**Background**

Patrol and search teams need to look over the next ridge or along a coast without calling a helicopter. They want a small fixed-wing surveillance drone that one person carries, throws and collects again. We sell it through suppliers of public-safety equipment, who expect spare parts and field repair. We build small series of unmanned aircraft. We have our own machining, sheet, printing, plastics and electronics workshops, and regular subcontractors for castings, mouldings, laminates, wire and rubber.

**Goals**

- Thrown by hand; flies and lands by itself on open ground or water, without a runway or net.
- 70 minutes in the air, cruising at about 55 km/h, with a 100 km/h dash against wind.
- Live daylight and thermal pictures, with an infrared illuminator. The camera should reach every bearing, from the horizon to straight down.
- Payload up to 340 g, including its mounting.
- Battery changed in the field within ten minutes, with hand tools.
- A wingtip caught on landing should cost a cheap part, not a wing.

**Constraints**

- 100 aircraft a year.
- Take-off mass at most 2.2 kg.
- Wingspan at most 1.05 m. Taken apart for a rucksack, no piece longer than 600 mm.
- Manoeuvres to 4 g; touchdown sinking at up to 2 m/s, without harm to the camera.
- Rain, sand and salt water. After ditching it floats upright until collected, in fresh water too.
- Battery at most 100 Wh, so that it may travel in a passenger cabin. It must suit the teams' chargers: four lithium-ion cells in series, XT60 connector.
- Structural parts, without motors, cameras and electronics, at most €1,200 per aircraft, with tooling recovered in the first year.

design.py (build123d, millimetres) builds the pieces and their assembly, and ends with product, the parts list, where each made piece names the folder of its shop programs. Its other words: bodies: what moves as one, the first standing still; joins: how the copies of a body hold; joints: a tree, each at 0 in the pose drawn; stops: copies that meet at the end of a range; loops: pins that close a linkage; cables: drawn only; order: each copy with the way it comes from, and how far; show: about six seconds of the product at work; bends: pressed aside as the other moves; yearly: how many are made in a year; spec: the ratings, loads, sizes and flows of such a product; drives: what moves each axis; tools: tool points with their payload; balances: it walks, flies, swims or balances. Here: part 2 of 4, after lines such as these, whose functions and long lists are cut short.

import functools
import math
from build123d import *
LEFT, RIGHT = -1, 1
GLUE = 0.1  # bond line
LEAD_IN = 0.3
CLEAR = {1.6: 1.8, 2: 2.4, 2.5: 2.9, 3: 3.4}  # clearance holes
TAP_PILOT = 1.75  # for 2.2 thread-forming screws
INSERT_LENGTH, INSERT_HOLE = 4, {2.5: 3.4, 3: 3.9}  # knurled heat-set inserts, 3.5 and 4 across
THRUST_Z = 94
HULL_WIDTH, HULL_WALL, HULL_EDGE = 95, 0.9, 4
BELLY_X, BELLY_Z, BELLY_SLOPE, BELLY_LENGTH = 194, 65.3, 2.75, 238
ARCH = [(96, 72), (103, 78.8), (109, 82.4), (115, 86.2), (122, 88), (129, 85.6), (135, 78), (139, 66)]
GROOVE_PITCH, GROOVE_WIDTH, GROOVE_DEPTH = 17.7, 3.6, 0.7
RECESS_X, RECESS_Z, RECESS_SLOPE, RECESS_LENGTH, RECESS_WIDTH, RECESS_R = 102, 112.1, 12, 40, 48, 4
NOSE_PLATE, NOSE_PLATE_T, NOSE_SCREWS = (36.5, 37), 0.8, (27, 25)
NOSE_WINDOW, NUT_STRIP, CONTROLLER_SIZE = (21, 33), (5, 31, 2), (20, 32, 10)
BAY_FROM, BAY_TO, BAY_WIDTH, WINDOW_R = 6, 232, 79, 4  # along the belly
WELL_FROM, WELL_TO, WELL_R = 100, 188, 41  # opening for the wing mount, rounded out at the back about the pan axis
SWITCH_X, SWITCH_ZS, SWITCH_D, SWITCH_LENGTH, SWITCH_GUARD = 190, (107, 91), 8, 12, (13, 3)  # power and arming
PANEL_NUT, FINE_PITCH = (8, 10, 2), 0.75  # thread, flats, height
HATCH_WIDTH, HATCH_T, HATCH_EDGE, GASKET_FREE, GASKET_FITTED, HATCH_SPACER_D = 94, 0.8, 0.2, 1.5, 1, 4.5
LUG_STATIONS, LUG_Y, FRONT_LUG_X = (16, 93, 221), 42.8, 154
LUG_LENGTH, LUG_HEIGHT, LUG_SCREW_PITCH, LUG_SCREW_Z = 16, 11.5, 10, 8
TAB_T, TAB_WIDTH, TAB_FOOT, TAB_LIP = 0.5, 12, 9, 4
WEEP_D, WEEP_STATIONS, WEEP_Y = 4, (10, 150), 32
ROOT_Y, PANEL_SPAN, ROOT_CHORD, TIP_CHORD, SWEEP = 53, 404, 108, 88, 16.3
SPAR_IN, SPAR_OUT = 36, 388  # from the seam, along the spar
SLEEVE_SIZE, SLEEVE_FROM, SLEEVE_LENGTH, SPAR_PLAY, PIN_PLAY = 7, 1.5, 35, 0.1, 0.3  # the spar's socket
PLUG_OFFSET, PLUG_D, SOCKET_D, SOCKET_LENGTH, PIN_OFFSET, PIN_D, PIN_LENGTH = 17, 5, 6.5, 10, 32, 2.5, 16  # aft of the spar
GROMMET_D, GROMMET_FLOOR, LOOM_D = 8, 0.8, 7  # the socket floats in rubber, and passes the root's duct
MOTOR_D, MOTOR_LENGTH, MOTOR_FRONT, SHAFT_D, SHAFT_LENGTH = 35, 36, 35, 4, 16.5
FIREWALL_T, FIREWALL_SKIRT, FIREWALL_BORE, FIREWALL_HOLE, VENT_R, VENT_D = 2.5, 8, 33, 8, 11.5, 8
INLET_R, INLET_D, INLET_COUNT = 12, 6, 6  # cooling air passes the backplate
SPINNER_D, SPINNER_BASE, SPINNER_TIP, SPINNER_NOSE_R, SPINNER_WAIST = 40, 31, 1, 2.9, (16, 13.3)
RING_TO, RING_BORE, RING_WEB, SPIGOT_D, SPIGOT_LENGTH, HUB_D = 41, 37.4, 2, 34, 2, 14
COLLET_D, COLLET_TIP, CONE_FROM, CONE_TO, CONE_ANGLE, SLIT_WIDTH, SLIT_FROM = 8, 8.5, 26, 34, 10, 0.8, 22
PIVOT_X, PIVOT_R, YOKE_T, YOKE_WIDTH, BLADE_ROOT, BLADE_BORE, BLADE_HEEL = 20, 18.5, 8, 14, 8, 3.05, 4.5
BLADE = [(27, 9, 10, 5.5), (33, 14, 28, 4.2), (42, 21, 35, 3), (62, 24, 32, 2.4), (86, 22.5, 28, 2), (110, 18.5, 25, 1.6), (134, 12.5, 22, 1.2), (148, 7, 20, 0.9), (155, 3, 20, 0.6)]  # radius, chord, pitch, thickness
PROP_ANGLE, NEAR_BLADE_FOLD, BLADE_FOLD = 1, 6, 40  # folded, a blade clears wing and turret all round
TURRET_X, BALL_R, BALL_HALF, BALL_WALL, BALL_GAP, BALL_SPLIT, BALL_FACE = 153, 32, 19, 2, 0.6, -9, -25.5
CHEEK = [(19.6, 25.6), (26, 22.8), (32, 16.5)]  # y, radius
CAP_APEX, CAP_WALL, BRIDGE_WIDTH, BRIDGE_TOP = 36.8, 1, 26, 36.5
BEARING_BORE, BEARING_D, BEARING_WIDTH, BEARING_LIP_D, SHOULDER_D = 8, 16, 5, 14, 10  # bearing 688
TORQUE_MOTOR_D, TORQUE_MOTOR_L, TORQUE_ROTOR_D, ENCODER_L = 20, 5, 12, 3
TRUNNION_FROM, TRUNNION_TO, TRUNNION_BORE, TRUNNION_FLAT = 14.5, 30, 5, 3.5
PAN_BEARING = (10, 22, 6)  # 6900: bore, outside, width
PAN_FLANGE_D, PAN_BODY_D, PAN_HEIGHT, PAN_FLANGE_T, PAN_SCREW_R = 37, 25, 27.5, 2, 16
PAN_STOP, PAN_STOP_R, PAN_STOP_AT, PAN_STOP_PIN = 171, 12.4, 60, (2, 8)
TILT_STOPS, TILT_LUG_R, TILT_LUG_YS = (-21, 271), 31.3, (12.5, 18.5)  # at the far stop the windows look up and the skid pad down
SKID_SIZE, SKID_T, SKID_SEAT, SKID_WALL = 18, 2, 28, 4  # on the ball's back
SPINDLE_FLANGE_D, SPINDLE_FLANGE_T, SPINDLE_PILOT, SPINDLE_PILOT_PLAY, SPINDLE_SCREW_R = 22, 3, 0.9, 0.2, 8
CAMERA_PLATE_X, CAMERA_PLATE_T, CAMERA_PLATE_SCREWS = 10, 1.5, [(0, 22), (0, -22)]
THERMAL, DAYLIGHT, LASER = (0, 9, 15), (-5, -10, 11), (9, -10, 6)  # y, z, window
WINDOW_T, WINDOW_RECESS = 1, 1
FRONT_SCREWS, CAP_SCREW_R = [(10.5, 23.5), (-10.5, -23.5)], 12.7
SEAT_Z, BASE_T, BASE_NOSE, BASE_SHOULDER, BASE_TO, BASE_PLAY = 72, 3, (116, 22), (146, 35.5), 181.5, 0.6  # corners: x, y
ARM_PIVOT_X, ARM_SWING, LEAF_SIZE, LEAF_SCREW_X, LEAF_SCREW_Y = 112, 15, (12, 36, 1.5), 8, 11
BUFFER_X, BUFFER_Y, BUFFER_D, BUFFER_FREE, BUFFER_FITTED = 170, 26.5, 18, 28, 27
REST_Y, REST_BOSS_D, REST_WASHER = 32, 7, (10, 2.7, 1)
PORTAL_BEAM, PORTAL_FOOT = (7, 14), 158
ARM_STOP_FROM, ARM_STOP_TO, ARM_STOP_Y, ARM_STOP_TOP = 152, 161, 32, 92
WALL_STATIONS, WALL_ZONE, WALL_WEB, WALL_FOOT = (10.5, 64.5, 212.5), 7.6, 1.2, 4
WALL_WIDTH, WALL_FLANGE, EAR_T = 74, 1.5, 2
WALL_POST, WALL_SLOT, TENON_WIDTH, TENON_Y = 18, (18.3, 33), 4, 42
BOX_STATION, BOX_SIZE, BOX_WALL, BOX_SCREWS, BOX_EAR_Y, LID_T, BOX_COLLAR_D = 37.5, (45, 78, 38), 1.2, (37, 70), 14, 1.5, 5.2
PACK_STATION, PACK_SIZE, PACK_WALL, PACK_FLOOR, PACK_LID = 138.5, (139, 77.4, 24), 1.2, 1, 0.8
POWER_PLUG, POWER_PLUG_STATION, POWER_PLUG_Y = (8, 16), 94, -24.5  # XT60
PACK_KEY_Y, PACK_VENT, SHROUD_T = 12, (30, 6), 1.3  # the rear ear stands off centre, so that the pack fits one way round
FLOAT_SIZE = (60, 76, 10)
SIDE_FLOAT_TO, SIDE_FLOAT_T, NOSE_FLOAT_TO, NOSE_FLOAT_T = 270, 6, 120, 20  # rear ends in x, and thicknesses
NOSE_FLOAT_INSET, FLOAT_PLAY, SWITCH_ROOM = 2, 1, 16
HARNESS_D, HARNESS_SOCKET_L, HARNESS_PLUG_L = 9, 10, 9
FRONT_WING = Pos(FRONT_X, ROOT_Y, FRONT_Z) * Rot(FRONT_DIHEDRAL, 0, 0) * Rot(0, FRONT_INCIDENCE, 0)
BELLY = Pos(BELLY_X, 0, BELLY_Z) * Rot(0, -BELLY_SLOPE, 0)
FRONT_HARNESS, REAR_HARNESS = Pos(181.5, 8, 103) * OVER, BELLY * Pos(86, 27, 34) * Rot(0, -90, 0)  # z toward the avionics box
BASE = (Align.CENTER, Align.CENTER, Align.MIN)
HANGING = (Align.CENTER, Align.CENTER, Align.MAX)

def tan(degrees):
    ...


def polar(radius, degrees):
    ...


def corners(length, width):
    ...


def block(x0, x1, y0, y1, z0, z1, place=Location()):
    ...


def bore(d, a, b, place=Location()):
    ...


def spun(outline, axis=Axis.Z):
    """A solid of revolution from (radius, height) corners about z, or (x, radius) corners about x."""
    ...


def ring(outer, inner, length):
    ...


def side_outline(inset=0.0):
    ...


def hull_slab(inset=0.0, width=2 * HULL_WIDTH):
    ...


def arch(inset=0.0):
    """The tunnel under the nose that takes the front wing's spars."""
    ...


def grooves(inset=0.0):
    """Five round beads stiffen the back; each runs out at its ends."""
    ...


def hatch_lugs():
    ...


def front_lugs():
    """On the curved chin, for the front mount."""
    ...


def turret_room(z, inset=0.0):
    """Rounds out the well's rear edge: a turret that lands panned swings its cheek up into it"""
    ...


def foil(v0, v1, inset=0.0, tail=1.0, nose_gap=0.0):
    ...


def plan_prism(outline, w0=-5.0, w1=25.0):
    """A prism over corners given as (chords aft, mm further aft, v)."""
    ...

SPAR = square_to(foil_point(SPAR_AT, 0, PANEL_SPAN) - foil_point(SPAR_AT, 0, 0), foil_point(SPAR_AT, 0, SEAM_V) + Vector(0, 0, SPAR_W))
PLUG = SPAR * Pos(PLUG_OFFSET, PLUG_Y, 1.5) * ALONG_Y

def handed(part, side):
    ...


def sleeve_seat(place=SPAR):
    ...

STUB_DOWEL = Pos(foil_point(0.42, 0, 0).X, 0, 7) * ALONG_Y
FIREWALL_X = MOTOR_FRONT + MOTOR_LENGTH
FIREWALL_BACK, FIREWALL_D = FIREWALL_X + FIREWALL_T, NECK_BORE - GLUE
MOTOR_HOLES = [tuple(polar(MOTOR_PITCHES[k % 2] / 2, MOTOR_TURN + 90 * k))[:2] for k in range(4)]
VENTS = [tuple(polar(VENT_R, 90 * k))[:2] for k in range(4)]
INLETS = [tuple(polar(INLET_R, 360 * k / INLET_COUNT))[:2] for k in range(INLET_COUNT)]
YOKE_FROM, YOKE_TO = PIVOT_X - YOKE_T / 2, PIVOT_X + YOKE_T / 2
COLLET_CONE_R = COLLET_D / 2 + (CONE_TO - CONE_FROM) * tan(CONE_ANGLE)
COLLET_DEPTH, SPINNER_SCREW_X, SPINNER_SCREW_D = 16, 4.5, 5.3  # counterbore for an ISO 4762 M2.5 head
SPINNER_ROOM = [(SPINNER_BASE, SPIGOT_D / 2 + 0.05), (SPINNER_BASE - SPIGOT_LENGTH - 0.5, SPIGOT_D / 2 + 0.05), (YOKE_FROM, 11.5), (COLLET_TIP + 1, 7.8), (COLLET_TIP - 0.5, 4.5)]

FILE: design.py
def make_motor_stator():
    """Open base, bearing tube and twelve wound poles of the outrunner"""
    with BuildPart() as part:
        add(spun([(FIREWALL_X, 2.05), (FIREWALL_X, 16), (FIREWALL_X - 6, 16), (FIREWALL_X - 6, 7), (FIREWALL_X - 9, 7), (FIREWALL_X - 9, 14.2), (MOTOR_FRONT + 6, 14.2),
                  (MOTOR_FRONT + 6, 5.5), (MOTOR_FRONT + 3.05, 5.5), (MOTOR_FRONT + 3.05, 2.05)], Axis.X))
        add([bore(3, (FIREWALL_X, y, z), (FIREWALL_X - 5.5, y, z)) for y, z in MOTOR_HOLES], mode=Mode.SUBTRACT)
        add([bore(VENT_D - 0.5, (FIREWALL_X, y, z), (FIREWALL_X - 6, y, z)) for y, z in VENTS], mode=Mode.SUBTRACT)
        with BuildSketch(Plane.YZ.offset(FIREWALL_X - 9)):
            with PolarLocations(VENT_R, 12):
                Rectangle(7, 1.6)
        extrude(amount=-MOTOR_LENGTH, mode=Mode.SUBTRACT)
    return part.part


def make_motor_rotor():
    """Bell with its air holes, magnets and shaft."""
    bell, tip = FIREWALL_X - FIREWALL_SKIRT - 0.6, MOTOR_FRONT - SHAFT_LENGTH
    with BuildPart() as part:
        add(spun([(tip, 0), (tip, 1.7), (tip + 0.3, SHAFT_D / 2), (MOTOR_FRONT, SHAFT_D / 2), (MOTOR_FRONT, 14), (MOTOR_FRONT + 3, MOTOR_D / 2), (bell, MOTOR_D / 2), (bell, 14.6),
                  (MOTOR_FRONT + 4, 14.6), (MOTOR_FRONT + 3, 13), (MOTOR_FRONT + 3, SHAFT_D / 2), (FIREWALL_X + 1.5, SHAFT_D / 2), (FIREWALL_X + 1.5, 0)], Axis.X))
        with BuildSketch(Plane.YZ.offset(MOTOR_FRONT)):
            with PolarLocations(9.5, INLET_COUNT):
                Circle(INLET_D / 2)
        extrude(amount=3, mode=Mode.SUBTRACT)
    return part.part


def make_firewall():
    """Cup that carries the motor, bonded into the neck; its vents meet the windows of the motor's base"""
    front, back, outer = FIREWALL_X - FIREWALL_SKIRT, FIREWALL_BACK, FIREWALL_D / 2
    with BuildPart() as part:
        add(spun([(front, FIREWALL_BORE / 2), (front, outer), (back - 0.1, outer), (back, outer - 0.1), (back, FIREWALL_HOLE / 2), (FIREWALL_X, FIREWALL_HOLE / 2), (FIREWALL_X, FIREWALL_BORE / 2)], Axis.X))
        with BuildSketch(Plane.YZ.offset(FIREWALL_X)):
            with Locations(*MOTOR_HOLES):
                Circle(CLEAR[3] / 2)
            with Locations(*VENTS):
                Circle(VENT_D / 2)
        extrude(amount=FIREWALL_T, mode=Mode.SUBTRACT)
    return part.part


def make_collet():
    """Slit taper that the nut draws into the backplate, shut on the motor's shaft"""
    r, reamed, drilled = COLLET_D / 2, CONE_TO - COLLET_DEPTH, SHAFT_D / 2 - 0.1
    with BuildPart() as part:
        add(spun([(COLLET_TIP, 1.25), (COLLET_TIP, r - 0.6), (COLLET_TIP + 0.6, r), (CONE_FROM, r), (CONE_TO, COLLET_CONE_R), (CONE_TO, SHAFT_D / 2), (reamed, SHAFT_D / 2),
                  (reamed, drilled), (reamed - 0.6, drilled), (reamed - 1, 1.25)], Axis.X))
        add(block(SLIT_FROM, CONE_TO, -10, 10, -SLIT_WIDTH / 2, SLIT_WIDTH / 2), mode=Mode.SUBTRACT)
    return part.part


def make_backplate():
    """The bright ring behind the spinner; its hub closes the collet, and air from the spinner's notches passes its web to the motor."""
    back, outer, spigot, hole = SPINNER_BASE + RING_WEB, SPINNER_D / 2, SPINNER_BASE - SPIGOT_LENGTH, YOKE_BORE / 2
    with BuildPart() as part:
        add(spun([(YOKE_TO, hole), (YOKE_TO, HUB_D / 2), (spigot, HUB_D / 2), (spigot, SPIGOT_D / 2 - LEAD_IN), (spigot + LEAD_IN, SPIGOT_D / 2), (SPINNER_BASE, SPIGOT_D / 2), (SPINNER_BASE, outer),
                  (RING_TO - 0.5, outer), (RING_TO, outer - 0.5), (RING_TO, RING_BORE / 2), (back, RING_BORE / 2), (back, COLLET_D / 2 + (back - CONE_FROM) * tan(CONE_ANGLE)),
                  (CONE_FROM + 0.05 / tan(CONE_ANGLE), hole)], Axis.X))
        with BuildSketch(Plane.YZ.offset(spigot)):
            with Locations(*INLETS):
                Circle(INLET_D / 2)
        extrude(amount=back - spigot, mode=Mode.SUBTRACT)
    return part.part


YOKE_LENGTH, YOKE_BORE, FORK_WIDTH = 2 * PIVOT_R + YOKE_T, COLLET_D + 0.1, BLADE_ROOT + 0.1
NOTCH_X, NOTCH_WIDTH = YOKE_FROM - 0.3, YOKE_WIDTH + 0.4


def make_propeller_yoke():
    """Forked at each end; a fork's floor stops its blade both ways, by two heels."""
    with BuildPart() as part:
        with BuildSketch(Plane.XY.offset(-YOKE_WIDTH / 2)):
            with Locations((PIVOT_X, 0)):
                SlotOverall(YOKE_LENGTH, YOKE_T, rotation=90)
            with Locations((PIVOT_X, PIVOT_R), (PIVOT_X, -PIVOT_R)):
                Circle(1.5, mode=Mode.SUBTRACT)
        extrude(amount=YOKE_WIDTH)
        with BuildSketch(Plane.YZ):
            Circle(YOKE_BORE / 2)
            with Locations(*[(k * (PIVOT_R - BLADE_HEEL + 10), 0) for k in (-1, 1)]):
                Rectangle(20, FORK_WIDTH)
        extrude(amount=YOKE_TO, mode=Mode.SUBTRACT)
    return part.part


def make_spinner():
    with BuildPart() as part:
        with BuildSketch(Plane.XZ):
            with BuildLine():
                ThreePointArc((SPINNER_TIP, SPINNER_NOSE_R), SPINNER_WAIST, (SPINNER_BASE, SPINNER_D / 2))
                Polyline((SPINNER_BASE, SPINNER_D / 2), *SPINNER_ROOM, (SPINNER_ROOM[-1][0], CLEAR[2.5] / 2), (SPINNER_SCREW_X, CLEAR[2.5] / 2), (SPINNER_SCREW_X, SPINNER_SCREW_D / 2), (SPINNER_TIP, SPINNER_SCREW_D / 2), (SPINNER_TIP, SPINNER_NOSE_R))
            make_face()
        revolve(axis=Axis.X)
        add(block(NOTCH_X, SPINNER_BASE, -25, 25, -NOTCH_WIDTH / 2, NOTCH_WIDTH / 2), mode=Mode.SUBTRACT)
    return part.part


def make_blade():
    """About its pin (z), pointing along y; cranked forward, with a heel for each end of its swing."""
    def section(radius, length, pitch, thick):
        tail = -2.5 if radius > 30 else -1.5 + length * math.sin(math.radians(pitch)) / 2 - thick / 2
        along = Vector(math.sin(math.radians(pitch)), 0, math.cos(math.radians(pitch)))
        centre = Vector(tail - along.X * length / 2, radius - PIVOT_R, 0)
        with BuildSketch(Plane(centre, along, (0, 1, 0))) as outline:
            Ellipse(length / 2, thick / 2)
        return outline.sketch

    with BuildPart() as part:
        loft([section(*row) for row in BLADE])
        with BuildSketch(Plane.XY.offset(-BLADE_ROOT / 2)):
            Circle(YOKE_T / 2)
            Polygon((-1, 0), (-YOKE_T / 2, 0), (-YOKE_T / 2, 0.02 - BLADE_HEEL), (-2, 0.02 - BLADE_HEEL), align=None)
            Polygon((0, 0), *(Vector(x, 0.02 - BLADE_HEEL).rotate(Axis.Z, BLADE_FOLD) for x in (0, 3.4)), (3, 2), align=None)
            Polygon((-YOKE_T / 2, 0), (3, 2), (-1.2, 10), (-6.2, 10), align=None)
            Circle(BLADE_BORE / 2, mode=Mode.SUBTRACT)
        extrude(amount=BLADE_ROOT)
    return part.part


def make_nose_plate():
    """Cools the speed controller, and lifts out with it."""
    with BuildPart() as part:
        with BuildSketch():
            RectangleRounded(*NOSE_PLATE, 3)
            with Locations(*corners(*NOSE_SCREWS)):
                Circle(CLEAR[1.6] / 2, mode=Mode.SUBTRACT)
        extrude(amount=NOSE_PLATE_T)
    return part.part


def make_speed_controller():
    with BuildPart() as part:
        with BuildSketch():
            RectangleRounded(*CONTROLLER_SIZE[:2], 2)
        extrude(amount=-CONTROLLER_SIZE[2])
    return part.part


STRIP_HOLES = [(0, k * NOSE_SCREWS[1] / 2) for k in (-1, 1)]


def make_nut_strip():
    """Bonded under the recess, and tapped M1.6 for the nose plate"""
    with BuildPart() as part:
        with BuildSketch():
            RectangleRounded(*NUT_STRIP[:2], 1.5)
            with Locations(*STRIP_HOLES):
                Circle(0.8, mode=Mode.SUBTRACT)
        extrude(amount=NUT_STRIP[2])
    return part.part


# ---------------------------------------------------------------- front wing mount

MOUNT_FROM, MOUNT_TO, MOUNT_LIP_Y, MOUNT_LIP_T, MOUNT_TOP, MOUNT_PAD = 93, 191.5, 43.4, 1, 77.5, (7, 1.6)
BEAM_FROM, BEAM_TO, BEAM_TOP, BEAM_WEB, BEAM_POCKET_Y, MOUNT_CHEEK_TO = WELL_FROM + 1.5, 117, 93, 3, 32, 0.46
SEAT_VENT = (2, 8.5)  # width and length
BASE_Z, PORTAL_Z = SEAT_Z - BASE_T, SEAT_Z + BUFFER_FITTED
ARM_PIVOT = Pos(ARM_PIVOT_X, 0, SEAT_Z - BASE_T / 2)
KNUCKLE_R = BASE_T / 2 + LEAF_SIZE[2]
LEAF_SCREWS = {end: [(ARM_PIVOT_X + end * LEAF_SCREW_X, side * LEAF_SCREW_Y) for side in (LEFT, RIGHT)] for end in (-1, 1)}  # fixed leaf, moving leaf
RESTS = [(BASE_TO, side * REST_Y) for side in (LEFT, RIGHT)]
BUFFERS = [(BUFFER_X, side * BUFFER_Y) for side in (LEFT, RIGHT)]


def base_outline(margin, rear, z):
    """The trailing arm in plan: narrow at its hinge, and notched for the bosses that it rests by."""
    half = [(x - margin, y + margin) for x, y in (BASE_NOSE, BASE_SHOULDER)] + [(rear, BASE_SHOULDER[1] + margin)]
    with BuildSketch(Plane.XY.offset(z)) as outline:
        Polygon(*[(x, -y) for x, y in half], *half[::-1], align=None)
        boss = REST_BOSS_D + 2 * (BASE_PLAY - margin)
        with Locations(*[(x + 10, y + math.copysign(10, y)) for x, y in RESTS]):
            RectangleRounded(20 + boss, 20 + boss, boss / 2, mode=Mode.SUBTRACT)
    return outline.sketch


def mount_portal(half):
    """A beam over the turret's arm, with a seat for each buffer and a ring for the harness socket."""
    width, height = PORTAL_BEAM
    top, (x, y, z) = PORTAL_Z + height, FRONT_HARNESS.position
    with BuildPart() as part:
        with BuildSketch(Plane.XZ):
            Polygon((PORTAL_FOOT, MOUNT_TOP - 1), (2 * BUFFER_X - PORTAL_FOOT, MOUNT_TOP - 1), (BUFFER_X + BUFFER_D / 2, PORTAL_Z), (BUFFER_X + width / 2, top),
                    (BUFFER_X - width / 2, top), (BUFFER_X - BUFFER_D / 2, PORTAL_Z), align=None)
        extrude(amount=half, both=True)
        add(block(PORTAL_FOOT, WELL_TO, -BASE_SHOULDER[1] - BASE_PLAY, BASE_SHOULDER[1] + BASE_PLAY, BASE_Z, PORTAL_Z), mode=Mode.SUBTRACT)
        for k in (-1, 1):
            add(block(*sorted((BUFFER_X + k * width / 2, BUFFER_X + k * BUFFER_D)), BUFFER_D / 2 - BUFFER_Y, BUFFER_Y - BUFFER_D / 2, PORTAL_Z, top), mode=Mode.SUBTRACT)
        add([block(BUFFER_X, x, y - 6, y + 6, top - 6, top), bore(12, (x, y, top - 6), (x, y, top))])
        add(bore(HARNESS_D + GLUE, (0, 0, 0), (0, 0, -HARNESS_SOCKET_L), FRONT_HARNESS), mode=Mode.SUBTRACT)
    return part.part


def arm_stops(half):
    """A ledge ahead of each of the portal's legs meets the arm at the end of its stroke, and keeps the payload processor off the rear web"""
    clear, swung = BASE_SHOULDER[1] + BASE_PLAY, ARM_PIVOT * Rot(0, -ARM_SWING, 0) * Pos(0, 0, BASE_T / 2)
    with BuildPart() as part:
        add([block(ARM_STOP_FROM, ARM_STOP_TO, *sorted((side * ARM_STOP_Y, side * half)), MOUNT_TOP - 1, ARM_STOP_TOP) for side in (LEFT, RIGHT)])
        add(block(0, BASE_TO - ARM_PIVOT_X, -clear, clear, -BUFFER_FITTED, 0, swung), mode=Mode.SUBTRACT)
    return part.part


def make_front_mount():
    """Bonded and screwed under the nose: its two webs carry the front wing's bending across, and its frame the turret's hinge and buffers."""
    half, leaf_z, rear_inset = BAY_WIDTH / 2 - 2 * GLUE, SEAT_Z + LEAF_SIZE[2], 1.4
    with BuildPart() as well:
        with BuildSketch(Plane.XY.offset(BELLY_Z - 3)):
            with Locations((WELL_TO - 2 * GLUE, 0)):
                RectangleRounded(WELL_TO - 2 * GLUE - BEAM_FROM, 2 * half, WINDOW_R, align=(Align.MAX, Align.CENTER))
            add(turret_room(0, 2 * GLUE))
        extrude(amount=BEAM_TOP - BELLY_Z + 3)
        add(block(BEAM_TO, TURRET_X + WELL_R, -half, half, MOUNT_TOP, BEAM_TOP), mode=Mode.SUBTRACT)
        add(hull_slab(-GLUE - 0.5), mode=Mode.INTERSECT)
    with BuildPart() as filler:
        add(hull_slab(-GLUE - MOUNT_LIP_T))
        add(block(MOUNT_FROM, MOUNT_TO, -MOUNT_LIP_Y, MOUNT_LIP_Y, 0, BEAM_TOP + 5).fuse(block(MOUNT_FROM + 5, ARCH[-1][0] - 3, -HULL_WIDTH / 2 - 0.5, HULL_WIDTH / 2 + 0.5, 0, BEAM_TOP + 5)), mode=Mode.INTERSECT)
        add([bore(MOUNT_PAD[0], (0, 0, -MOUNT_PAD[1]), (0, 0, -GLUE), place) for place in front_lugs()])
        add(block(WELL_FROM, ARM_PIVOT_X, -LEAF_SIZE[1] / 2, LEAF_SIZE[1] / 2, leaf_z, MOUNT_TOP))  # pad for the hinge
        add(hull_slab(-GLUE) - arch(-GLUE), mode=Mode.SUBTRACT)
    with BuildPart() as cheek:
        for section, front, rear in ((foil(HULL_WIDTH / 2 - ROOT_Y - 0.6, -GLUE, 0.6, 0.52), -0.1, MOUNT_CHEEK_TO), (foil(-19, -GLUE, 0.2, 0.52), 0.09, 0.25)):
            add((section & plan_prism([(front, 0, -20), (rear, 0, -20), (rear, 0, 0), (front, 0, 0)])).moved(FRONT_WING))
        add(hull_slab(-GLUE, HULL_WIDTH + 2 * GLUE) - arch(-2 * GLUE), mode=Mode.SUBTRACT)
    with BuildPart() as opening:  # the arm swings in it, and its nose under the rear web
        extrude(base_outline(BASE_PLAY, WELL_TO - rear_inset, BEAM_TOP) + turret_room(BEAM_TOP, rear_inset), amount=BELLY_Z - BEAM_TOP - 5)
        add(block(BEAM_FROM, BEAM_TO, -half, half, leaf_z + 1, BEAM_TOP), mode=Mode.SUBTRACT)
    # The dowel's hole runs through the cheek, and a slot opens the sleeve's seat where its corner meets the arch; both let air and spare adhesive out
    seat_end, corner = -SLEEVE_FROM - SLEEVE_LENGTH, SLEEVE_SIZE / 2 + GLUE
    vent = block(-SEAT_VENT[0] / 2, SEAT_VENT[0] / 2, seat_end, seat_end + SEAT_VENT[1], -SEAT_VENT[0], SEAT_VENT[0], SPAR * Pos(-corner, 0, corner) * Rot(0, -45, 0))
    dowel_hole = bore(PIN_D + GLUE / 2, (0, 0, 1), (0, 0, HULL_WIDTH / 2 - ROOT_Y - 1), STUB_DOWEL)
    sockets = [s.moved(FRONT_WING) for s in (sleeve_seat(), vent, bore(LOOM_D, (0, 0, 0), (0, 0, -SPAR_IN - 6), PLUG), dowel_hole)]
    with BuildPart() as part:
        add([well.part, filler.part, cheek.part, handed(cheek.part, LEFT), mount_portal(half)])
        add(opening.part, mode=Mode.SUBTRACT)
        add(arm_stops(half))
        add(block(BASE_NOSE[0] - 2 * BASE_PLAY, BEAM_TO, -BASE_NOSE[1] - BASE_PLAY, BASE_NOSE[1] + BASE_PLAY, BELLY_Z, leaf_z + 1), mode=Mode.SUBTRACT)  # the arm's nose swings forward
        add(block(ARM_PIVOT_X - KNUCKLE_R - BASE_PLAY, BEAM_TO, -LEAF_SIZE[1] / 2 - BASE_PLAY, LEAF_SIZE[1] / 2 + BASE_PLAY, BELLY_Z, leaf_z + 1), mode=Mode.SUBTRACT)
        add(block(BEAM_FROM + BEAM_WEB, BEAM_TO - BEAM_WEB, -BEAM_POCKET_Y, BEAM_POCKET_Y, MOUNT_TOP + 2, 100), mode=Mode.SUBTRACT)
        add(block(BEAM_TO, BASE_SHOULDER[0], 3 - half, half - 3, SEAT_Z, 100) & hull_slab(HULL_WALL), mode=Mode.SUBTRACT)
        with BuildSketch(Plane.XY.offset(BASE_Z)):
            with Locations(*RESTS):
                Circle(REST_WASHER[0] / 2 + 0.2)
        extrude(amount=-10, mode=Mode.SUBTRACT)
        add([bore(INSERT_HOLE[2.5], (*p, z), (*p, z + INSERT_LENGTH + room)) for places, z, room in ((RESTS, BASE_Z, 1.8), (LEAF_SCREWS[-1], leaf_z, 1.2)) for p in places], mode=Mode.SUBTRACT)
        add([bore(CLEAR[2.5], (0, 0, -3), (0, 0, 1), place) for place in front_lugs()], mode=Mode.SUBTRACT)
        add(sockets + [s.mirror(Plane.XZ) for s in sockets], mode=Mode.SUBTRACT)
    return part.part


def hinge_leaf(knuckles, pin):
    """A leaf of the butt hinge, along x from its axis; its five knuckles are shared between the two leaves."""
    length, width, thick = LEAF_SIZE
    pitch = width / 5
    with BuildPart() as part:
        add([block(0, length, -width / 2, width / 2, -KNUCKLE_R, thick - KNUCKLE_R), bore(2 * KNUCKLE_R, (0, -width / 2, 0), (0, width / 2, 0))])
        add([block(-4, KNUCKLE_R + 0.3, (k - 0.5) * pitch - 0.05, (k + 0.5) * pitch + 0.05, -4, 4) for k in range(-2, 3) if k not in knuckles], mode=Mode.SUBTRACT)
        add(bore(BASE_T + (0 if pin else 0.06), (0, -width / 2, 0), (0, width / 2, 0)), mode=Mode.ADD if pin else Mode.SUBTRACT)
        with Locations(*[(LEAF_SCREW_X, side * LEAF_SCREW_Y, 0) for side in (LEFT, RIGHT)]):
            Hole(CLEAR[2.5] / 2)
    return part.part


def make_fixed_leaf():
    return hinge_leaf((-2, 0, 2), True)


def make_moving_leaf():
    return hinge_leaf((-1, 1), False)


def make_landing_buffer():
    """Drawn at its free length, a millimetre into the arm that it presses on."""
    r = BUFFER_D / 2
    return spun([(0, 0), (r, 0), (r, 3 - BUFFER_FREE), (r - 2, -BUFFER_FREE), (0, -BUFFER_FREE)])


# ---------------------------------------------------------------- sensor turret, about the ball's centre

CHEEK_IN, CHEEK_OUT = CHEEK[0][0], CHEEK[-1][0]
TILT_BEARING_Y = CHEEK_IN + 1
TILT_DRIVE_Y = TILT_BEARING_Y + BEARING_WIDTH + 0.4
SEAT_D, CAP_SPIGOT_R, CAP_SPIGOT_L = BEARING_D + 0.03, 14.9, 1.2
CAP_SCREWS, CAP_SCREW_SEAT = [(k * CAP_SCREW_R, 0) for k in (-1, 1)], CHEEK_OUT + 0.3
SPINDLE_Z = BRIDGE_TOP - SPINDLE_PILOT
SPINDLE_SCREWS = [tuple(polar(SPINDLE_SCREW_R, 45 + 90 * k))[:2] for k in range(4)]
SPINDLE_SCREW_Z = SPINDLE_Z + SPINDLE_FLANGE_T - 0.2 - 6
SUNK_SEAT_D, SUNK_CONE = 4.9, 2.25  # for ISO 10642 M2: the recess round its head, and the depth of its cone's point
PAN_Z = SEAT_Z - BALL_R
PAN_LIP, PAN_DRIVE_Z, PAN_TOP_BEARING_Z = 1.5, 11.5, PAN_HEIGHT - BEARING_WIDTH  # the two bearings stand 22 apart
PAN_ENCODER_Z = PAN_TOP_BEARING_Z - PAN_LIP - ENCODER_L
PAN_SCREWS = [tuple(polar(PAN_SCREW_R, 60 + 120 * k))[:2] for k in range(3)]
SHAFT_PLAY, TRUNNION_FLAT_TO = 0.02, BALL_HALF - 1
GIMBAL_UNIT, GIMBAL_UNIT_X, GIMBAL_UNIT_SCREW_Y, GIMBAL_SOCKET_Y, PIGTAIL = (11, 46, 15), -24.5, 20, 12, 4.2
PAN_LEAD_ZS, PAN_LEAD_D = (PAN_DRIVE_Z + 1.5, PAN_ENCODER_Z + 1.5), 3
STOP_PIN, STOP_PIN_Z = polar(PAN_STOP_R, PAN_STOP_AT), PAN_Z - 0.5 - PAN_STOP_PIN[1]
BASE_TAPS = [(2, (TURRET_X + x, y)) for x, y in PAN_SCREWS] + [(2.5, p) for p in LEAF_SCREWS[1]]
GIMBAL_UNIT_SCREWS = [(TURRET_X + GIMBAL_UNIT_X, side * GIMBAL_UNIT_SCREW_Y) for side in (LEFT, RIGHT)]


def make_turret_base():
    """The trailing arm, in its place in plan; a tooth in the spindle's hole stops the pan both ways."""
    pin_r = PAN_STOP_PIN[0] / 2
    tooth = 2 * (PAN_STOP_R * math.sin(math.radians(PAN_STOP)) - pin_r)
    with BuildSketch() as hole:
        Circle(PAN_STOP_R + pin_r + 0.4)
        with PolarLocations(SPINDLE_FLANGE_D / 2 + 0.4, 1, PAN_STOP_AT + 180):
            Rectangle(5, tooth, align=(Align.MIN, Align.CENTER), mode=Mode.SUBTRACT)
    with BuildPart() as part:
        with BuildSketch():
            add(base_outline(0, BASE_TO, 0))
            with Locations((TURRET_X, 0)):
                add(hole.sketch, mode=Mode.SUBTRACT)
            for d, p in BASE_TAPS:
                with Locations(p):
                    Circle(d / 2, mode=Mode.SUBTRACT)
            with Locations(*GIMBAL_UNIT_SCREWS):
                Circle(CLEAR[2] / 2, mode=Mode.SUBTRACT)
        extrude(amount=BASE_T)
    return part.part


def make_pan_housing():
    """A sealed bearing closes each end, with motor and encoder between; the leads' holes are potted."""
    body, low_seat, seat, room, lip = PAN_BODY_D / 2, (PAN_BEARING[1] + 0.03) / 2, SEAT_D / 2, TORQUE_MOTOR_D / 2 + 0.02, BEARING_LIP_D / 2
    with BuildPart() as part:
        add(spun([(low_seat + LEAD_IN, 0), (PAN_FLANGE_D / 2, 0), (PAN_FLANGE_D / 2, PAN_FLANGE_T), (body, PAN_FLANGE_T), (body, PAN_HEIGHT), (seat + LEAD_IN, PAN_HEIGHT), (seat, PAN_HEIGHT - LEAD_IN),
                  (seat, PAN_TOP_BEARING_Z), (lip, PAN_TOP_BEARING_Z), (lip, PAN_TOP_BEARING_Z - PAN_LIP), (room, PAN_TOP_BEARING_Z - PAN_LIP), (room, PAN_BEARING[2]), (low_seat, PAN_BEARING[2]), (low_seat, LEAD_IN)]))
        with Locations(*[(*p, PAN_FLANGE_T) for p in PAN_SCREWS]):
            Hole(CLEAR[2] / 2, PAN_FLANGE_T)
        add([bore(PAN_LEAD_D, (0, 0, z), (-PAN_BODY_D, 0, z)) for z in PAN_LEAD_ZS], mode=Mode.SUBTRACT)
    return part.part


SPINDLE_SHOULDER, SPINDLE_SHOULDER_D, SPINDLE_THREAD = PAN_Z - SPINDLE_Z, 12.5, 4
SPINDLE_LENGTH = SPINDLE_SHOULDER + PAN_HEIGHT + PANEL_NUT[2] + 1


def make_pan_spindle():
    """Stepped for the lower bearing and the rotor; a nut on its top takes the play out of the bearings."""
    root, shaft, hole, step = (PAN_BEARING[0] - SHAFT_PLAY) / 2, (BEARING_BORE - SHAFT_PLAY) / 2, TRUNNION_BORE / 2, SPINDLE_SHOULDER + PAN_DRIVE_Z
    with BuildPart() as part:
        add(spun([(hole, 0), (SPINDLE_FLANGE_D / 2, 0), (SPINDLE_FLANGE_D / 2, SPINDLE_FLANGE_T), (SPINDLE_SHOULDER_D / 2, SPINDLE_FLANGE_T), (SPINDLE_SHOULDER_D / 2, SPINDLE_SHOULDER),
                  (root, SPINDLE_SHOULDER), (root, step - LEAD_IN), (root - LEAD_IN, step), (shaft, step), (shaft, SPINDLE_LENGTH - LEAD_IN), (shaft - LEAD_IN, SPINDLE_LENGTH), (hole, SPINDLE_LENGTH)]))
        with Locations(*[(*p, SPINDLE_FLANGE_T) for p in SPINDLE_SCREWS]):
            Hole(1, SPINDLE_FLANGE_T)
    return part.part


def make_trunnion():
    """Hollow tilt pin, along z from the ball's centre, with a flat that keys it to the ball; its bore is potted once the leads are through."""
    shaft, hole = (BEARING_BORE - SHAFT_PLAY) / 2, TRUNNION_BORE / 2
    with BuildPart() as part:
        add(spun([(hole, TRUNNION_FROM), (shaft - LEAD_IN, TRUNNION_FROM), (shaft, TRUNNION_FROM + LEAD_IN), (shaft, BALL_HALF), (SHOULDER_D / 2, BALL_HALF), (SHOULDER_D / 2, TILT_BEARING_Y),
                  (shaft, TILT_BEARING_Y), (shaft, TRUNNION_TO - LEAD_IN), (shaft - LEAD_IN, TRUNNION_TO), (hole, TRUNNION_TO)]))
        add(block(TRUNNION_FLAT, 6, -5, 5, TRUNNION_FROM, TRUNNION_FLAT_TO), mode=Mode.SUBTRACT)
    return part.part

def make_turret_yoke():
    """Two cheeks, hollow below their bearings, and the bridge between them; the solid upper half of each carries a landing from its bearing to the bridge."""
    with BuildPart() as part:
        add(spun([(0, 10), (29, 10), (29, 23), (23, BRIDGE_TOP), (0, BRIDGE_TOP)]))
        add(block(-BRIDGE_WIDTH / 2, BRIDGE_WIDTH / 2, -CHEEK_OUT, CHEEK_OUT, 0, BRIDGE_TOP), mode=Mode.INTERSECT)
        add(Solid.make_sphere(BALL_R + BALL_GAP, Plane.XZ) & block(-40, 40, -CHEEK_IN, CHEEK_IN, -40, 40), mode=Mode.SUBTRACT)
        with BuildSketch(Plane.YZ):
            with BuildLine():
                ThreePointArc(*CHEEK)
                Polyline(CHEEK[-1], (CHEEK_OUT, 0), (CHEEK_IN, 0), CHEEK[0])
            make_face()
            mirror(about=Plane.YZ)
        revolve(axis=Axis.Y)
        seat, room = SEAT_D / 2, TORQUE_MOTOR_D / 2 + 0.05
        for side in (LEFT, RIGHT):
            out = Rot(-90 * side, 0, 0)
            add(spun([(0, CHEEK_IN - 1), (BEARING_LIP_D / 2, CHEEK_IN - 1), (BEARING_LIP_D / 2, TILT_BEARING_Y), (seat, TILT_BEARING_Y), (seat, TILT_DRIVE_Y - LEAD_IN), (seat + LEAD_IN, TILT_DRIVE_Y), (room, TILT_DRIVE_Y),
                      (room, CHEEK_OUT - CAP_SPIGOT_L - 0.2), (CAP_SPIGOT_R + 0.2, CHEEK_OUT - CAP_SPIGOT_L - 0.2), (CAP_SPIGOT_R + 0.2, CHEEK_OUT + 1), (0, CHEEK_OUT + 1)]).moved(out), mode=Mode.SUBTRACT)
            hollow = spun([(11.6, CHEEK_IN - 0.3), (23.6, CHEEK_IN - 0.3), (23.6, CHEEK_IN + 1), (21, 26), (17.5, 29.4), (11.6, 29.4)]).moved(out)
            add(hollow - block(-30, 30, -40, 40, -3, 40), mode=Mode.SUBTRACT)
            add([bore(TAP_PILOT, (*p, CHEEK_OUT), (*p, CHEEK_OUT - 7.5), out) for p in CAP_SCREWS], mode=Mode.SUBTRACT)
            for y0, y1, z0, z1 in ((CHEEK_IN - 1, 24, 10.4, 27), (CHEEK_IN - 1, CHEEK_OUT, 10.4, 14.4), (TILT_DRIVE_Y, CHEEK_OUT, 9, 14.4)):  # cable way
                add(block(-1.6, 1.6, *sorted((side * y0, side * y1)), z0, z1), mode=Mode.SUBTRACT)
        with BuildSketch(Plane.YZ):  # cable groove over the ball
            Circle(BALL_R + 2.8)
            Rectangle(46, 80, mode=Mode.INTERSECT)
            with Locations((0, 20)):
                Rectangle(60, 80, align=(Align.CENTER, Align.MAX), mode=Mode.SUBTRACT)
        extrude(amount=1.6, both=True, mode=Mode.SUBTRACT)
        with Locations((0, 0, BRIDGE_TOP)):
            CounterBoreHole(4, (SPINDLE_FLANGE_D + SPINDLE_PILOT_PLAY) / 2, SPINDLE_PILOT, 8)
        with Locations((STOP_PIN.X, STOP_PIN.Y, BRIDGE_TOP)):
            Hole((PAN_STOP_PIN[0] + GLUE / 2) / 2, BRIDGE_TOP - STOP_PIN_Z)
        head, shank = SUNK_SEAT_D / 2, CLEAR[2] / 2
        sunk = spun([(0, -3), (head, -3), (head, SUNK_CONE - head), (shank, SUNK_CONE - shank), (shank, 5), (0, 5)])
        for p in SPINDLE_SCREWS:
            add(sunk.moved(Pos(*p, SPINDLE_SCREW_Z)), mode=Mode.SUBTRACT)
    return part.part


def make_turret_cap():
    with BuildPart() as part:
        with BuildSketch(Plane.XZ):
            with BuildLine():
                inner, foot = CAP_SPIGOT_R - 0.9, CHEEK_OUT - CAP_SPIGOT_L
                TangentArc((0, CAP_APEX), (CHEEK[-1][1], CHEEK_OUT), tangent=(1, 0))
                Polyline((CHEEK[-1][1], CHEEK_OUT), (CAP_SPIGOT_R, CHEEK_OUT), (CAP_SPIGOT_R, foot), (inner, foot), (inner, CHEEK_OUT + 0.3))
                TangentArc((0, CAP_APEX - CAP_WALL), (inner, CHEEK_OUT + 0.3), tangent=(1, 0))
                Line((0, CAP_APEX), (0, CAP_APEX - CAP_WALL))
            make_face()
        revolve(axis=Axis.Z)
        floor = foot - 0.2
        boss = spun([(0, floor), (2.15, floor), (2.15, CHEEK_OUT - 0.7), (3.2, CHEEK_OUT + 0.1), (3.2, CHEEK_OUT + 0.7), (0, CHEEK_OUT + 3.4)])
        add([boss.moved(Pos(*p)) & Solid.make_cylinder(CAP_SPIGOT_R, CAP_APEX) for p in CAP_SCREWS])
        with Locations(*[(*p, CAP_APEX) for p in CAP_SCREWS]):
            CounterBoreHole(CLEAR[2] / 2, 2.25, CAP_APEX - CAP_SCREW_SEAT)
    return part.part


def ball(inset=0.0):
    back = SKID_SEAT - inset * SKID_WALL / BALL_WALL
    return Solid.make_sphere(BALL_R - inset, Plane.XZ.rotated((0, 90, 0))) & block(BALL_FACE + inset, back, inset - BALL_HALF, BALL_HALF - inset, -40, 40)


BALL_REBATE = BALL_SPLIT + 1.2


def ball_posts(x0, x1, inset):
    """The posts of the two screws that close the ball, each webbed to its wall."""
    with BuildPart() as part:
        with BuildSketch(Plane.YZ.offset(x0)):
            for y, z in FRONT_SCREWS:
                with Locations(Vector(y, z) * 1.15):
                    SlotCenterToCenter(0.3 * math.hypot(y, z), 6, rotation=math.degrees(math.atan2(z, y)))
        extrude(amount=x1 - x0)
        add(ball(inset), mode=Mode.INTERSECT)
    return part.part


def make_camera_shell():
    """The ball's body: hubs for the trunnions, posts for the camera plate and the front, and a thick flat for the skid pad. Tough resin."""
    with BuildPart() as part:
        add(ball() & block(BALL_SPLIT, 40, -40, 40, -40, 40))
        add(ball(BALL_WALL), mode=Mode.SUBTRACT)
        add([bore(12, (0, k * TRUNNION_FROM, 0), (0, k * (BALL_HALF - 1), 0)) for k in (-1, 1)])
        add([bore(6, (CAMERA_PLATE_X + CAMERA_PLATE_T, *p), (30, *p)) & ball(0.5) for p in CAMERA_PLATE_SCREWS])
        add([bore(TAP_PILOT, (0, *p), (CAMERA_PLATE_X + CAMERA_PLATE_T + 6, *p)) for p in CAMERA_PLATE_SCREWS], mode=Mode.SUBTRACT)
        with BuildSketch(Plane.XZ):
            Circle(BEARING_BORE / 2 + 0.03)
            with Locations((TRUNNION_FLAT + 0.05, 0)):
                Rectangle(3, 10, align=(Align.MIN, Align.CENTER), mode=Mode.SUBTRACT)
        extrude(amount=BALL_HALF, both=True, mode=Mode.SUBTRACT)
        add([bore(BEARING_BORE + 0.06, (0, k * (BALL_HALF - 1.1), 0), (0, k * BALL_HALF, 0)) for k in (-1, 1)], mode=Mode.SUBTRACT)
        add((ball(BALL_WALL / 2 - 0.05) & block(BALL_SPLIT, BALL_REBATE, -40, 40, -40, 40)), mode=Mode.SUBTRACT)
        add(ball_posts(BALL_REBATE, BALL_REBATE + 6.5, 0.5))
        add([bore(TAP_PILOT, (BALL_REBATE, *p), (BALL_REBATE + 5.5, *p)) for p in FRONT_SCREWS], mode=Mode.SUBTRACT)
    return part.part


FRONT_SCREW_SEAT = BALL_SPLIT - 0.8


def tilt_lugs():
    """Wedges whose two faces meet the two sides of the yoke's bridge, at the two ends of the tilt."""
    with BuildPart() as part:
        add([bore(2 * TILT_LUG_R, *((0, side * y, 0) for y in TILT_LUG_YS)) for side in (LEFT, RIGHT)])
        for stop, k in zip(TILT_STOPS, (-1, 1)):
            add(block(*sorted((k * BRIDGE_WIDTH / 2, k * 40)), -40, 40, -40, 40, Rot(0, stop, 0)), mode=Mode.INTERSECT)
    return part.part


def make_camera_front():
    """Screwed to the shell on a bead of peelable sealant; the windows lie sunk in its face."""
    seat = BALL_FACE + WINDOW_RECESS + WINDOW_T
    with BuildPart() as part:
        add([ball() & block(-40, BALL_SPLIT, -40, 40, -40, 40), tilt_lugs()])
        add(ball(BALL_WALL / 2 + 0.05) & block(BALL_SPLIT - 1, BALL_SPLIT + 1, -40, 40, -40, 40) & Solid.make_cylinder(29.9, 4, Plane.YZ.offset(BALL_SPLIT - 2)))
        add(ball(BALL_WALL + 0.3) & block(seat + 1, 0, -40, 40, -40, 40), mode=Mode.SUBTRACT)
        add(ball_posts(seat, BALL_REBATE, BALL_WALL / 2 + 0.3))
        for y, z, d in (THERMAL, DAYLIGHT, LASER):
            add([bore(d + GLUE, (BALL_FACE, y, z), (seat, y, z)), bore(d - 2, (BALL_FACE, y, z), (BALL_SPLIT, y, z))], mode=Mode.SUBTRACT)
        for p in FRONT_SCREWS:
            add([bore(4.5, (BALL_FACE, *p), (FRONT_SCREW_SEAT, *p)), bore(CLEAR[2], (BALL_FACE, *p), (BALL_REBATE, *p))], mode=Mode.SUBTRACT)
    return part.part


def make_skid_pad():
    """The wearing shoe that the aircraft lands on; it lies inside the ball's sphere."""
    return pad(SKID_SIZE, SKID_SIZE, SKID_T, 5)


def sensor_screws():
    """Thermal core, daylight camera and illuminator: two, two and one."""
    return [(THERMAL[0] + k * 8, THERMAL[1]) for k in (-1, 1)] + [(DAYLIGHT[0] + k * 4.5, DAYLIGHT[1]) for k in (-1, 1)] + [LASER[:2]]


def make_camera_plate():
    """Drawn with x across the ball and y up."""
    with BuildPart() as part:
        with BuildSketch():
            RectangleRounded(25, 34, 3)
            SlotOverall(50, 8, rotation=90)
            with Locations(*CAMERA_PLATE_SCREWS):
                Circle(CLEAR[2] / 2, mode=Mode.SUBTRACT)
            with Locations(*sensor_screws()):
                Circle(CLEAR[1.6] / 2, mode=Mode.SUBTRACT)
        extrude(amount=CAMERA_PLATE_T)
    return part.part


def sensor(width, height, body, lens, length, screws):
    """A camera core, looking along -z from its back at z = 0."""
    with BuildPart() as part:
        with BuildSketch():
            RectangleRounded(width, height, 1.5)
        extrude(amount=-body)
        Cylinder(lens / 2, length, align=HANGING)
        with Locations(*[(x, 0) for x in screws]):
            Hole(0.8, 4)
    return part.part


def make_thermal_camera():
    return sensor(21, 20, 13, 15, 31, (-8, 8))


def make_daylight_camera():
    return sensor(14, 14, 14, 11, 31, (-4.5, 4.5))


def make_illuminator():
    return sensor(8, 8, 14, 6, 31, (0,))


def window(d):
    with BuildPart() as part:
        Cylinder(d / 2, WINDOW_T, align=BASE)
    return part.part


def make_thermal_window():
    return window(THERMAL[2])


def make_daylight_window():
    return window(DAYLIGHT[2])


def make_illuminator_window():
    return window(LASER[2])


def bearing_rings(inside, outside, width, parting):
    """Inner and outer ring; the seals lie a little below the faces."""
    seals = [Pos(0, 0, z) * ring(outside - 2.4, parting - 1, 0.3) for z in (0, width - 0.3)]
    return ring(parting, inside, width), ring(outside, parting + 0.1, width) - seals


def make_bearing_inner():
    return bearing_rings(BEARING_BORE, BEARING_D, BEARING_WIDTH, 10.6)[0]


def make_bearing_outer():
    return bearing_rings(BEARING_BORE, BEARING_D, BEARING_WIDTH, 10.6)[1]


def make_pan_bearing_inner():
    return bearing_rings(*PAN_BEARING, 13.8)[0]


def make_pan_bearing_outer():
    return bearing_rings(*PAN_BEARING, 13.8)[1]


def make_torque_stator():
    return ring(TORQUE_MOTOR_D, TORQUE_ROTOR_D + 0.6, TORQUE_MOTOR_L)


def make_torque_rotor():
    return ring(TORQUE_ROTOR_D, BEARING_BORE + 0.02, TORQUE_MOTOR_L)


def make_encoder_stator():
    return ring(TORQUE_MOTOR_D, TORQUE_ROTOR_D + 0.6, ENCODER_L)


def make_encoder_ring():
    return ring(TORQUE_ROTOR_D, BEARING_BORE + 0.02, ENCODER_L)


def make_gimbal_unit():
    with BuildPart() as part:
        with BuildSketch():
            RectangleRounded(*GIMBAL_UNIT[:2], 1.5)
        extrude(amount=GIMBAL_UNIT[2])
        add([bore(2, (0, k * GIMBAL_UNIT_SCREW_Y, 0), (0, k * GIMBAL_UNIT_SCREW_Y, 5)) for k in (-1, 1)], mode=Mode.SUBTRACT)
        with Locations((0, GIMBAL_SOCKET_Y, GIMBAL_UNIT[2])):
            CounterBoreHole(HARNESS_D / 2 - 0.5, (HARNESS_D + GLUE) / 2, HARNESS_SOCKET_L, HARNESS_SOCKET_L + PIGTAIL)
    return part.part


# ---------------------------------------------------------------- belly hatch

HATCH = BELLY * Pos(BELLY_LENGTH / 2, 0, -GASKET_FITTED - HATCH_T)
HATCH_SCREWS = [(s - BELLY_LENGTH / 2, side * LUG_Y) for s in LUG_STATIONS for side in (LEFT, RIGHT)]
WEEP_HOLES = [(s - BELLY_LENGTH / 2, side * WEEP_Y) for s in WEEP_STATIONS for side in (LEFT, RIGHT)]
LUG_FLOOR, LUG_INSERT_Z = HULL_WALL + GLUE, 1.3


def hatch_blank():
    with BuildPart() as part:
        with BuildSketch():
            RectangleRounded(BELLY_LENGTH, HATCH_WIDTH, 4)
            with Locations(*HATCH_SCREWS):
                Circle(CLEAR[2.5] / 2, mode=Mode.SUBTRACT)
            with Locations(*WEEP_HOLES):
                Circle(WEEP_D / 2, mode=Mode.SUBTRACT)
        extrude(amount=HATCH_T)
    return part.part


def make_hatch():
    """Closes the belly and spreads the radio's heat. The hull is not watertight: it drains through the weep holes, and each module has its own seal."""
    with BuildPart() as part:
        add(hatch_blank())
        rim = [edge for face in part.faces().filter_by(Plane.XY) for edge in face.outer_wire().edges()]
        weeps = part.edges().filter_by(GeomType.CIRCLE).filter_by(lambda edge: math.isclose(edge.radius, WEEP_D / 2))
        chamfer([*rim, *weeps], HATCH_EDGE)  # the throwing hand grips here
    return part.part


def make_hatch_gasket():
    """Keeps sand and spray out of the seam; a spacer in each hole sets its squeeze at a third."""
    with BuildPart() as part:
        with BuildSketch():
            RectangleRounded(BELLY_LENGTH - 1, HATCH_WIDTH - 1, 4)
            RectangleRounded(BAY_TO - BAY_FROM, BAY_WIDTH, WINDOW_R, mode=Mode.SUBTRACT)
            with Locations(*HATCH_SCREWS):
                Circle(HATCH_SPACER_D / 2, mode=Mode.SUBTRACT)
        extrude(amount=GASKET_FREE)
    return part.part


def make_hatch_spacer():
    return ring(HATCH_SPACER_D, 2.7, GASKET_FITTED)


TAB_EDGE = HATCH_WIDTH / 2 - LUG_Y + 0.6  # from the screw to the inside of the lip


def make_hatch_tab():
    """Under a hatch screw; its lip hooks round the hatch's edge."""
    with BuildPart() as part:
        with BuildSketch(Plane.YZ):
            with BuildLine():
                lip = TAB_EDGE + TAB_T / 2
                FilletPolyline((TAB_EDGE - TAB_FOOT, TAB_T / 2), (lip, TAB_T / 2), (lip, TAB_LIP), radius=1.5 * TAB_T)
            trace(line_width=TAB_T)
        extrude(amount=TAB_WIDTH / 2, both=True)
        with Locations((0, 0, TAB_T)):
            Hole(CLEAR[2.5] / 2, TAB_T)
    return part.part


def make_hatch_lug():
    """Screwed into the corner of side wall and rim"""
    inner, outer = BAY_WIDTH / 2 - LUG_Y + 0.2, HULL_WIDTH / 2 - LUG_Y - LUG_FLOOR
    with BuildPart() as part:
        with BuildSketch(Plane.YZ) as outline:
            Polygon((inner, LUG_FLOOR), (outer, LUG_FLOOR), (outer, LUG_HEIGHT), (inner, LUG_HEIGHT), align=None)
            fillet(outline.vertices().sort_by_distance((outer, LUG_FLOOR))[0], HULL_EDGE - HULL_WALL + 0.3)
        extrude(amount=LUG_LENGTH / 2, both=True)
        add(bore(INSERT_HOLE[2.5], (0, 0, 0), (0, 0, LUG_INSERT_Z + INSERT_LENGTH + 1.5)), mode=Mode.SUBTRACT)
        add([bore(TAP_PILOT, (k * LUG_SCREW_PITCH / 2, -5, LUG_SCREW_Z), (k * LUG_SCREW_PITCH / 2, 5, LUG_SCREW_Z)) for k in (-1, 1)], mode=Mode.SUBTRACT)
    return part.part


def pad(length, width, thick, radius=4):
    with BuildPart() as part:
        with BuildSketch():
            RectangleRounded(length, width, radius)
        extrude(amount=thick)
    return part.part


def make_float_block():
    return pad(*FLOAT_SIZE)


def float_outline(inset, rear):
    """The hull's side, laid flat, from the nose to rear."""
    with BuildSketch() as outline:
        add(Plane.XZ.to_local_coords(side_outline(inset)))
        with Locations((rear, THRUST_Z)):
            Rectangle(rear, HULL_WIDTH, align=(Align.MAX, Align.CENTER), mode=Mode.INTERSECT)
    return outline.sketch


def make_side_float():
    """Lines either side wall ahead of the balance point, so that the aircraft floats level. It clears arch and lugs, and leaves room for a key on the switches' nuts"""
    flat, half = Plane.XZ.location.inverse(), LUG_LENGTH / 2 + FLOAT_PLAY
    with BuildPart() as part:
        with BuildSketch():
            add(float_outline(HULL_EDGE, SIDE_FLOAT_TO))
            with Locations((SWITCH_X, sum(SWITCH_ZS) / 2)):
                SlotCenterToCenter(SWITCH_ZS[0] - SWITCH_ZS[1], SWITCH_ROOM, rotation=90, mode=Mode.SUBTRACT)
        extrude(amount=SIDE_FLOAT_T, dir=(0, 0, 1))
        add(arch(HULL_WALL + FLOAT_PLAY).moved(flat), mode=Mode.SUBTRACT)
        add([block(-half, half, -HULL_WIDTH, 0, 0, LUG_HEIGHT + FLOAT_PLAY, flat * place) for place in (front_lugs()[1], hatch_lugs()[1])], mode=Mode.SUBTRACT)
    return part.part


def make_nose_float():
    """Fills a cheek of the nose beside the cooling air's way, under the recess and over the front mount's beam"""
    with BuildPart() as part:
        with BuildSketch():
            add(float_outline(NOSE_FLOAT_INSET, NOSE_FLOAT_TO))
            with Locations(Pos(RECESS_X, RECESS_Z - NOSE_FLOAT_INSET) * Rot(0, 0, RECESS_SLOPE)):
                Rectangle(2 * RECESS_LENGTH, RECESS_LENGTH, align=(Align.CENTER, Align.MIN), mode=Mode.SUBTRACT)
            with Locations((WELL_FROM, BEAM_TOP + FLOAT_PLAY)):
                Rectangle(NOSE_FLOAT_TO, BEAM_TOP, align=(Align.MIN, Align.MAX), mode=Mode.SUBTRACT)
        extrude(amount=NOSE_FLOAT_T, dir=(0, 0, 1))
    return part.part


# ---------------------------------------------------------------- bay walls and saddle

PACK = BELLY * Pos(PACK_STATION, 0, WALL_FOOT - EAR_T)
LID = BELLY * Pos(BOX_STATION, 0, WALL_FOOT - LID_T)
BOX = LID * Pos(0, 0, LID_T + GASKET_FITTED)
POWER_JOINT = BELLY * Pos(POWER_PLUG_STATION, POWER_PLUG_Y, WALL_FOOT - EAR_T + PACK_SIZE[2])
WALL_INSERTS = [(-BOX_EAR_Y, BOX_EAR_Y), (-BOX_EAR_Y, BOX_EAR_Y, 0)]
PACK_POST = BELLY * Pos(WALL_STATIONS[2], PACK_KEY_Y, WALL_FOOT)
SHELF_Z, SHELF_T, SHELF_RIB_Z, SHELF_RIB_T = 39.5, 6, 35, 1.5
SOCKET_TOP, SOCKET_EAR_X, SOCKET_EAR_T = 16, 7.7, 1.5
SOCKET_EAR_Z = SHELF_Z - (WALL_FOOT - EAR_T + PACK_SIZE[2]) - SOCKET_EAR_T
SADDLE_TOP = -HULL_WALL - 1.5 * GLUE


def bay_wall(k):
    """A channel across the hull, bonded to its roof and placed by a tenon in each rim. Inserts in its post's foot hold the modules, whose leads rise through the slots beside it."""
    front, rear, half = WALL_STATIONS[k] - WALL_ZONE / 2, WALL_STATIONS[k] + WALL_ZONE / 2, WALL_WIDTH / 2
    local = lambda shape: shape.moved(BELLY.inverse())
    with BuildPart() as part:
        add(block(front, rear, -half, half, WALL_FOOT, 70))
        add(local(hull_slab(HULL_WALL + 1.5 * GLUE)), mode=Mode.INTERSECT)
        for side in (LEFT, RIGHT):
            channel = block(front + WALL_WEB, rear, *sorted((side * WALL_FLANGE / 2, side * (half - WALL_FLANGE))), WALL_FOOT + WALL_FLANGE, 70)
            add(channel & local(hull_slab(HULL_WALL + GROOVE_DEPTH + 2.2)), mode=Mode.SUBTRACT)
        with BuildSketch(Plane.YZ.offset(front)):
            for side in (LEFT, RIGHT):
                with Locations((side * (WALL_POST / 2 + WALL_SLOT[1]) / 2, 28)):
                    RectangleRounded(WALL_SLOT[1] - WALL_POST / 2, 30, 4)
                with Locations((side * sum(WALL_SLOT) / 2, 10)):
                    Rectangle(WALL_SLOT[1] - WALL_SLOT[0], 20)
        extrude(amount=WALL_ZONE, mode=Mode.SUBTRACT)
        with BuildSketch(Plane.XY.offset(GLUE)):
            with Locations((WALL_STATIONS[k], 0)):
                SlotOverall(2 * TENON_Y, TENON_WIDTH, rotation=90)
                Rectangle(TENON_WIDTH, 2 * (half - WALL_FLANGE), mode=Mode.SUBTRACT)
        extrude(amount=HULL_WALL - GLUE)
        add([block(WALL_STATIONS[k] - TENON_WIDTH / 2, WALL_STATIONS[k] + TENON_WIDTH / 2, *sorted((side * (half - WALL_FLANGE), side * (BAY_WIDTH / 2 - 1))), GLUE, WALL_FOOT + WALL_FLANGE) for side in (LEFT, RIGHT)])
        add([block(front, rear, y - 3.8, y + 3.8, WALL_FOOT, WALL_FOOT + 6.5) for y in WALL_INSERTS[k]])
        add([bore(INSERT_HOLE[3], (WALL_STATIONS[k], y, 0), (WALL_STATIONS[k], y, 12)) for y in WALL_INSERTS[k]], mode=Mode.SUBTRACT)
        if k:  # shelf for the battery's socket, braced against the roof, and an arm for the harness socket
            joint, harness = BELLY.inverse() * POWER_JOINT, BELLY.inverse() * REAR_HARNESS
            end, y0, y1 = POWER_PLUG_STATION + SOCKET_EAR_X + 3.5, -half, POWER_PLUG_Y + POWER_PLUG[1] / 2 + 3
            add([block(front, end, y, y + SHELF_RIB_T, SHELF_RIB_Z, 70) & local(hull_slab(HULL_WALL + 1.5 * GLUE)) for y in (y0, y1 - SHELF_RIB_T)])
            add(block(POWER_PLUG_STATION - POWER_PLUG[0] / 2 - 2, end, y0, y1, SHELF_Z, SHELF_Z + SHELF_T))
            extrude(plug_outline(1.5 * GLUE, joint), amount=SOCKET_TOP + GLUE, mode=Mode.SUBTRACT)
            add(bore(TAP_PILOT, (SOCKET_EAR_X, 0, 0), (SOCKET_EAR_X, 0, 20), joint), mode=Mode.SUBTRACT)
            x, y, z = harness.position
            add([block(front, x + 9, half - 3, half, z - 6, z + 6), block(x + 3, x + 9, y - 6, half, z - 6, z + 6)])
            add(bore(HARNESS_D + GLUE, (0, 0, 0), (0, 0, -HARNESS_SOCKET_L), harness), mode=Mode.SUBTRACT)
        add([local(bead) for bead in grooves(HULL_WALL + 0.4)], mode=Mode.SUBTRACT)
    return part.part


def make_front_wall():
    return bay_wall(0)


def make_middle_wall():
    return bay_wall(1)
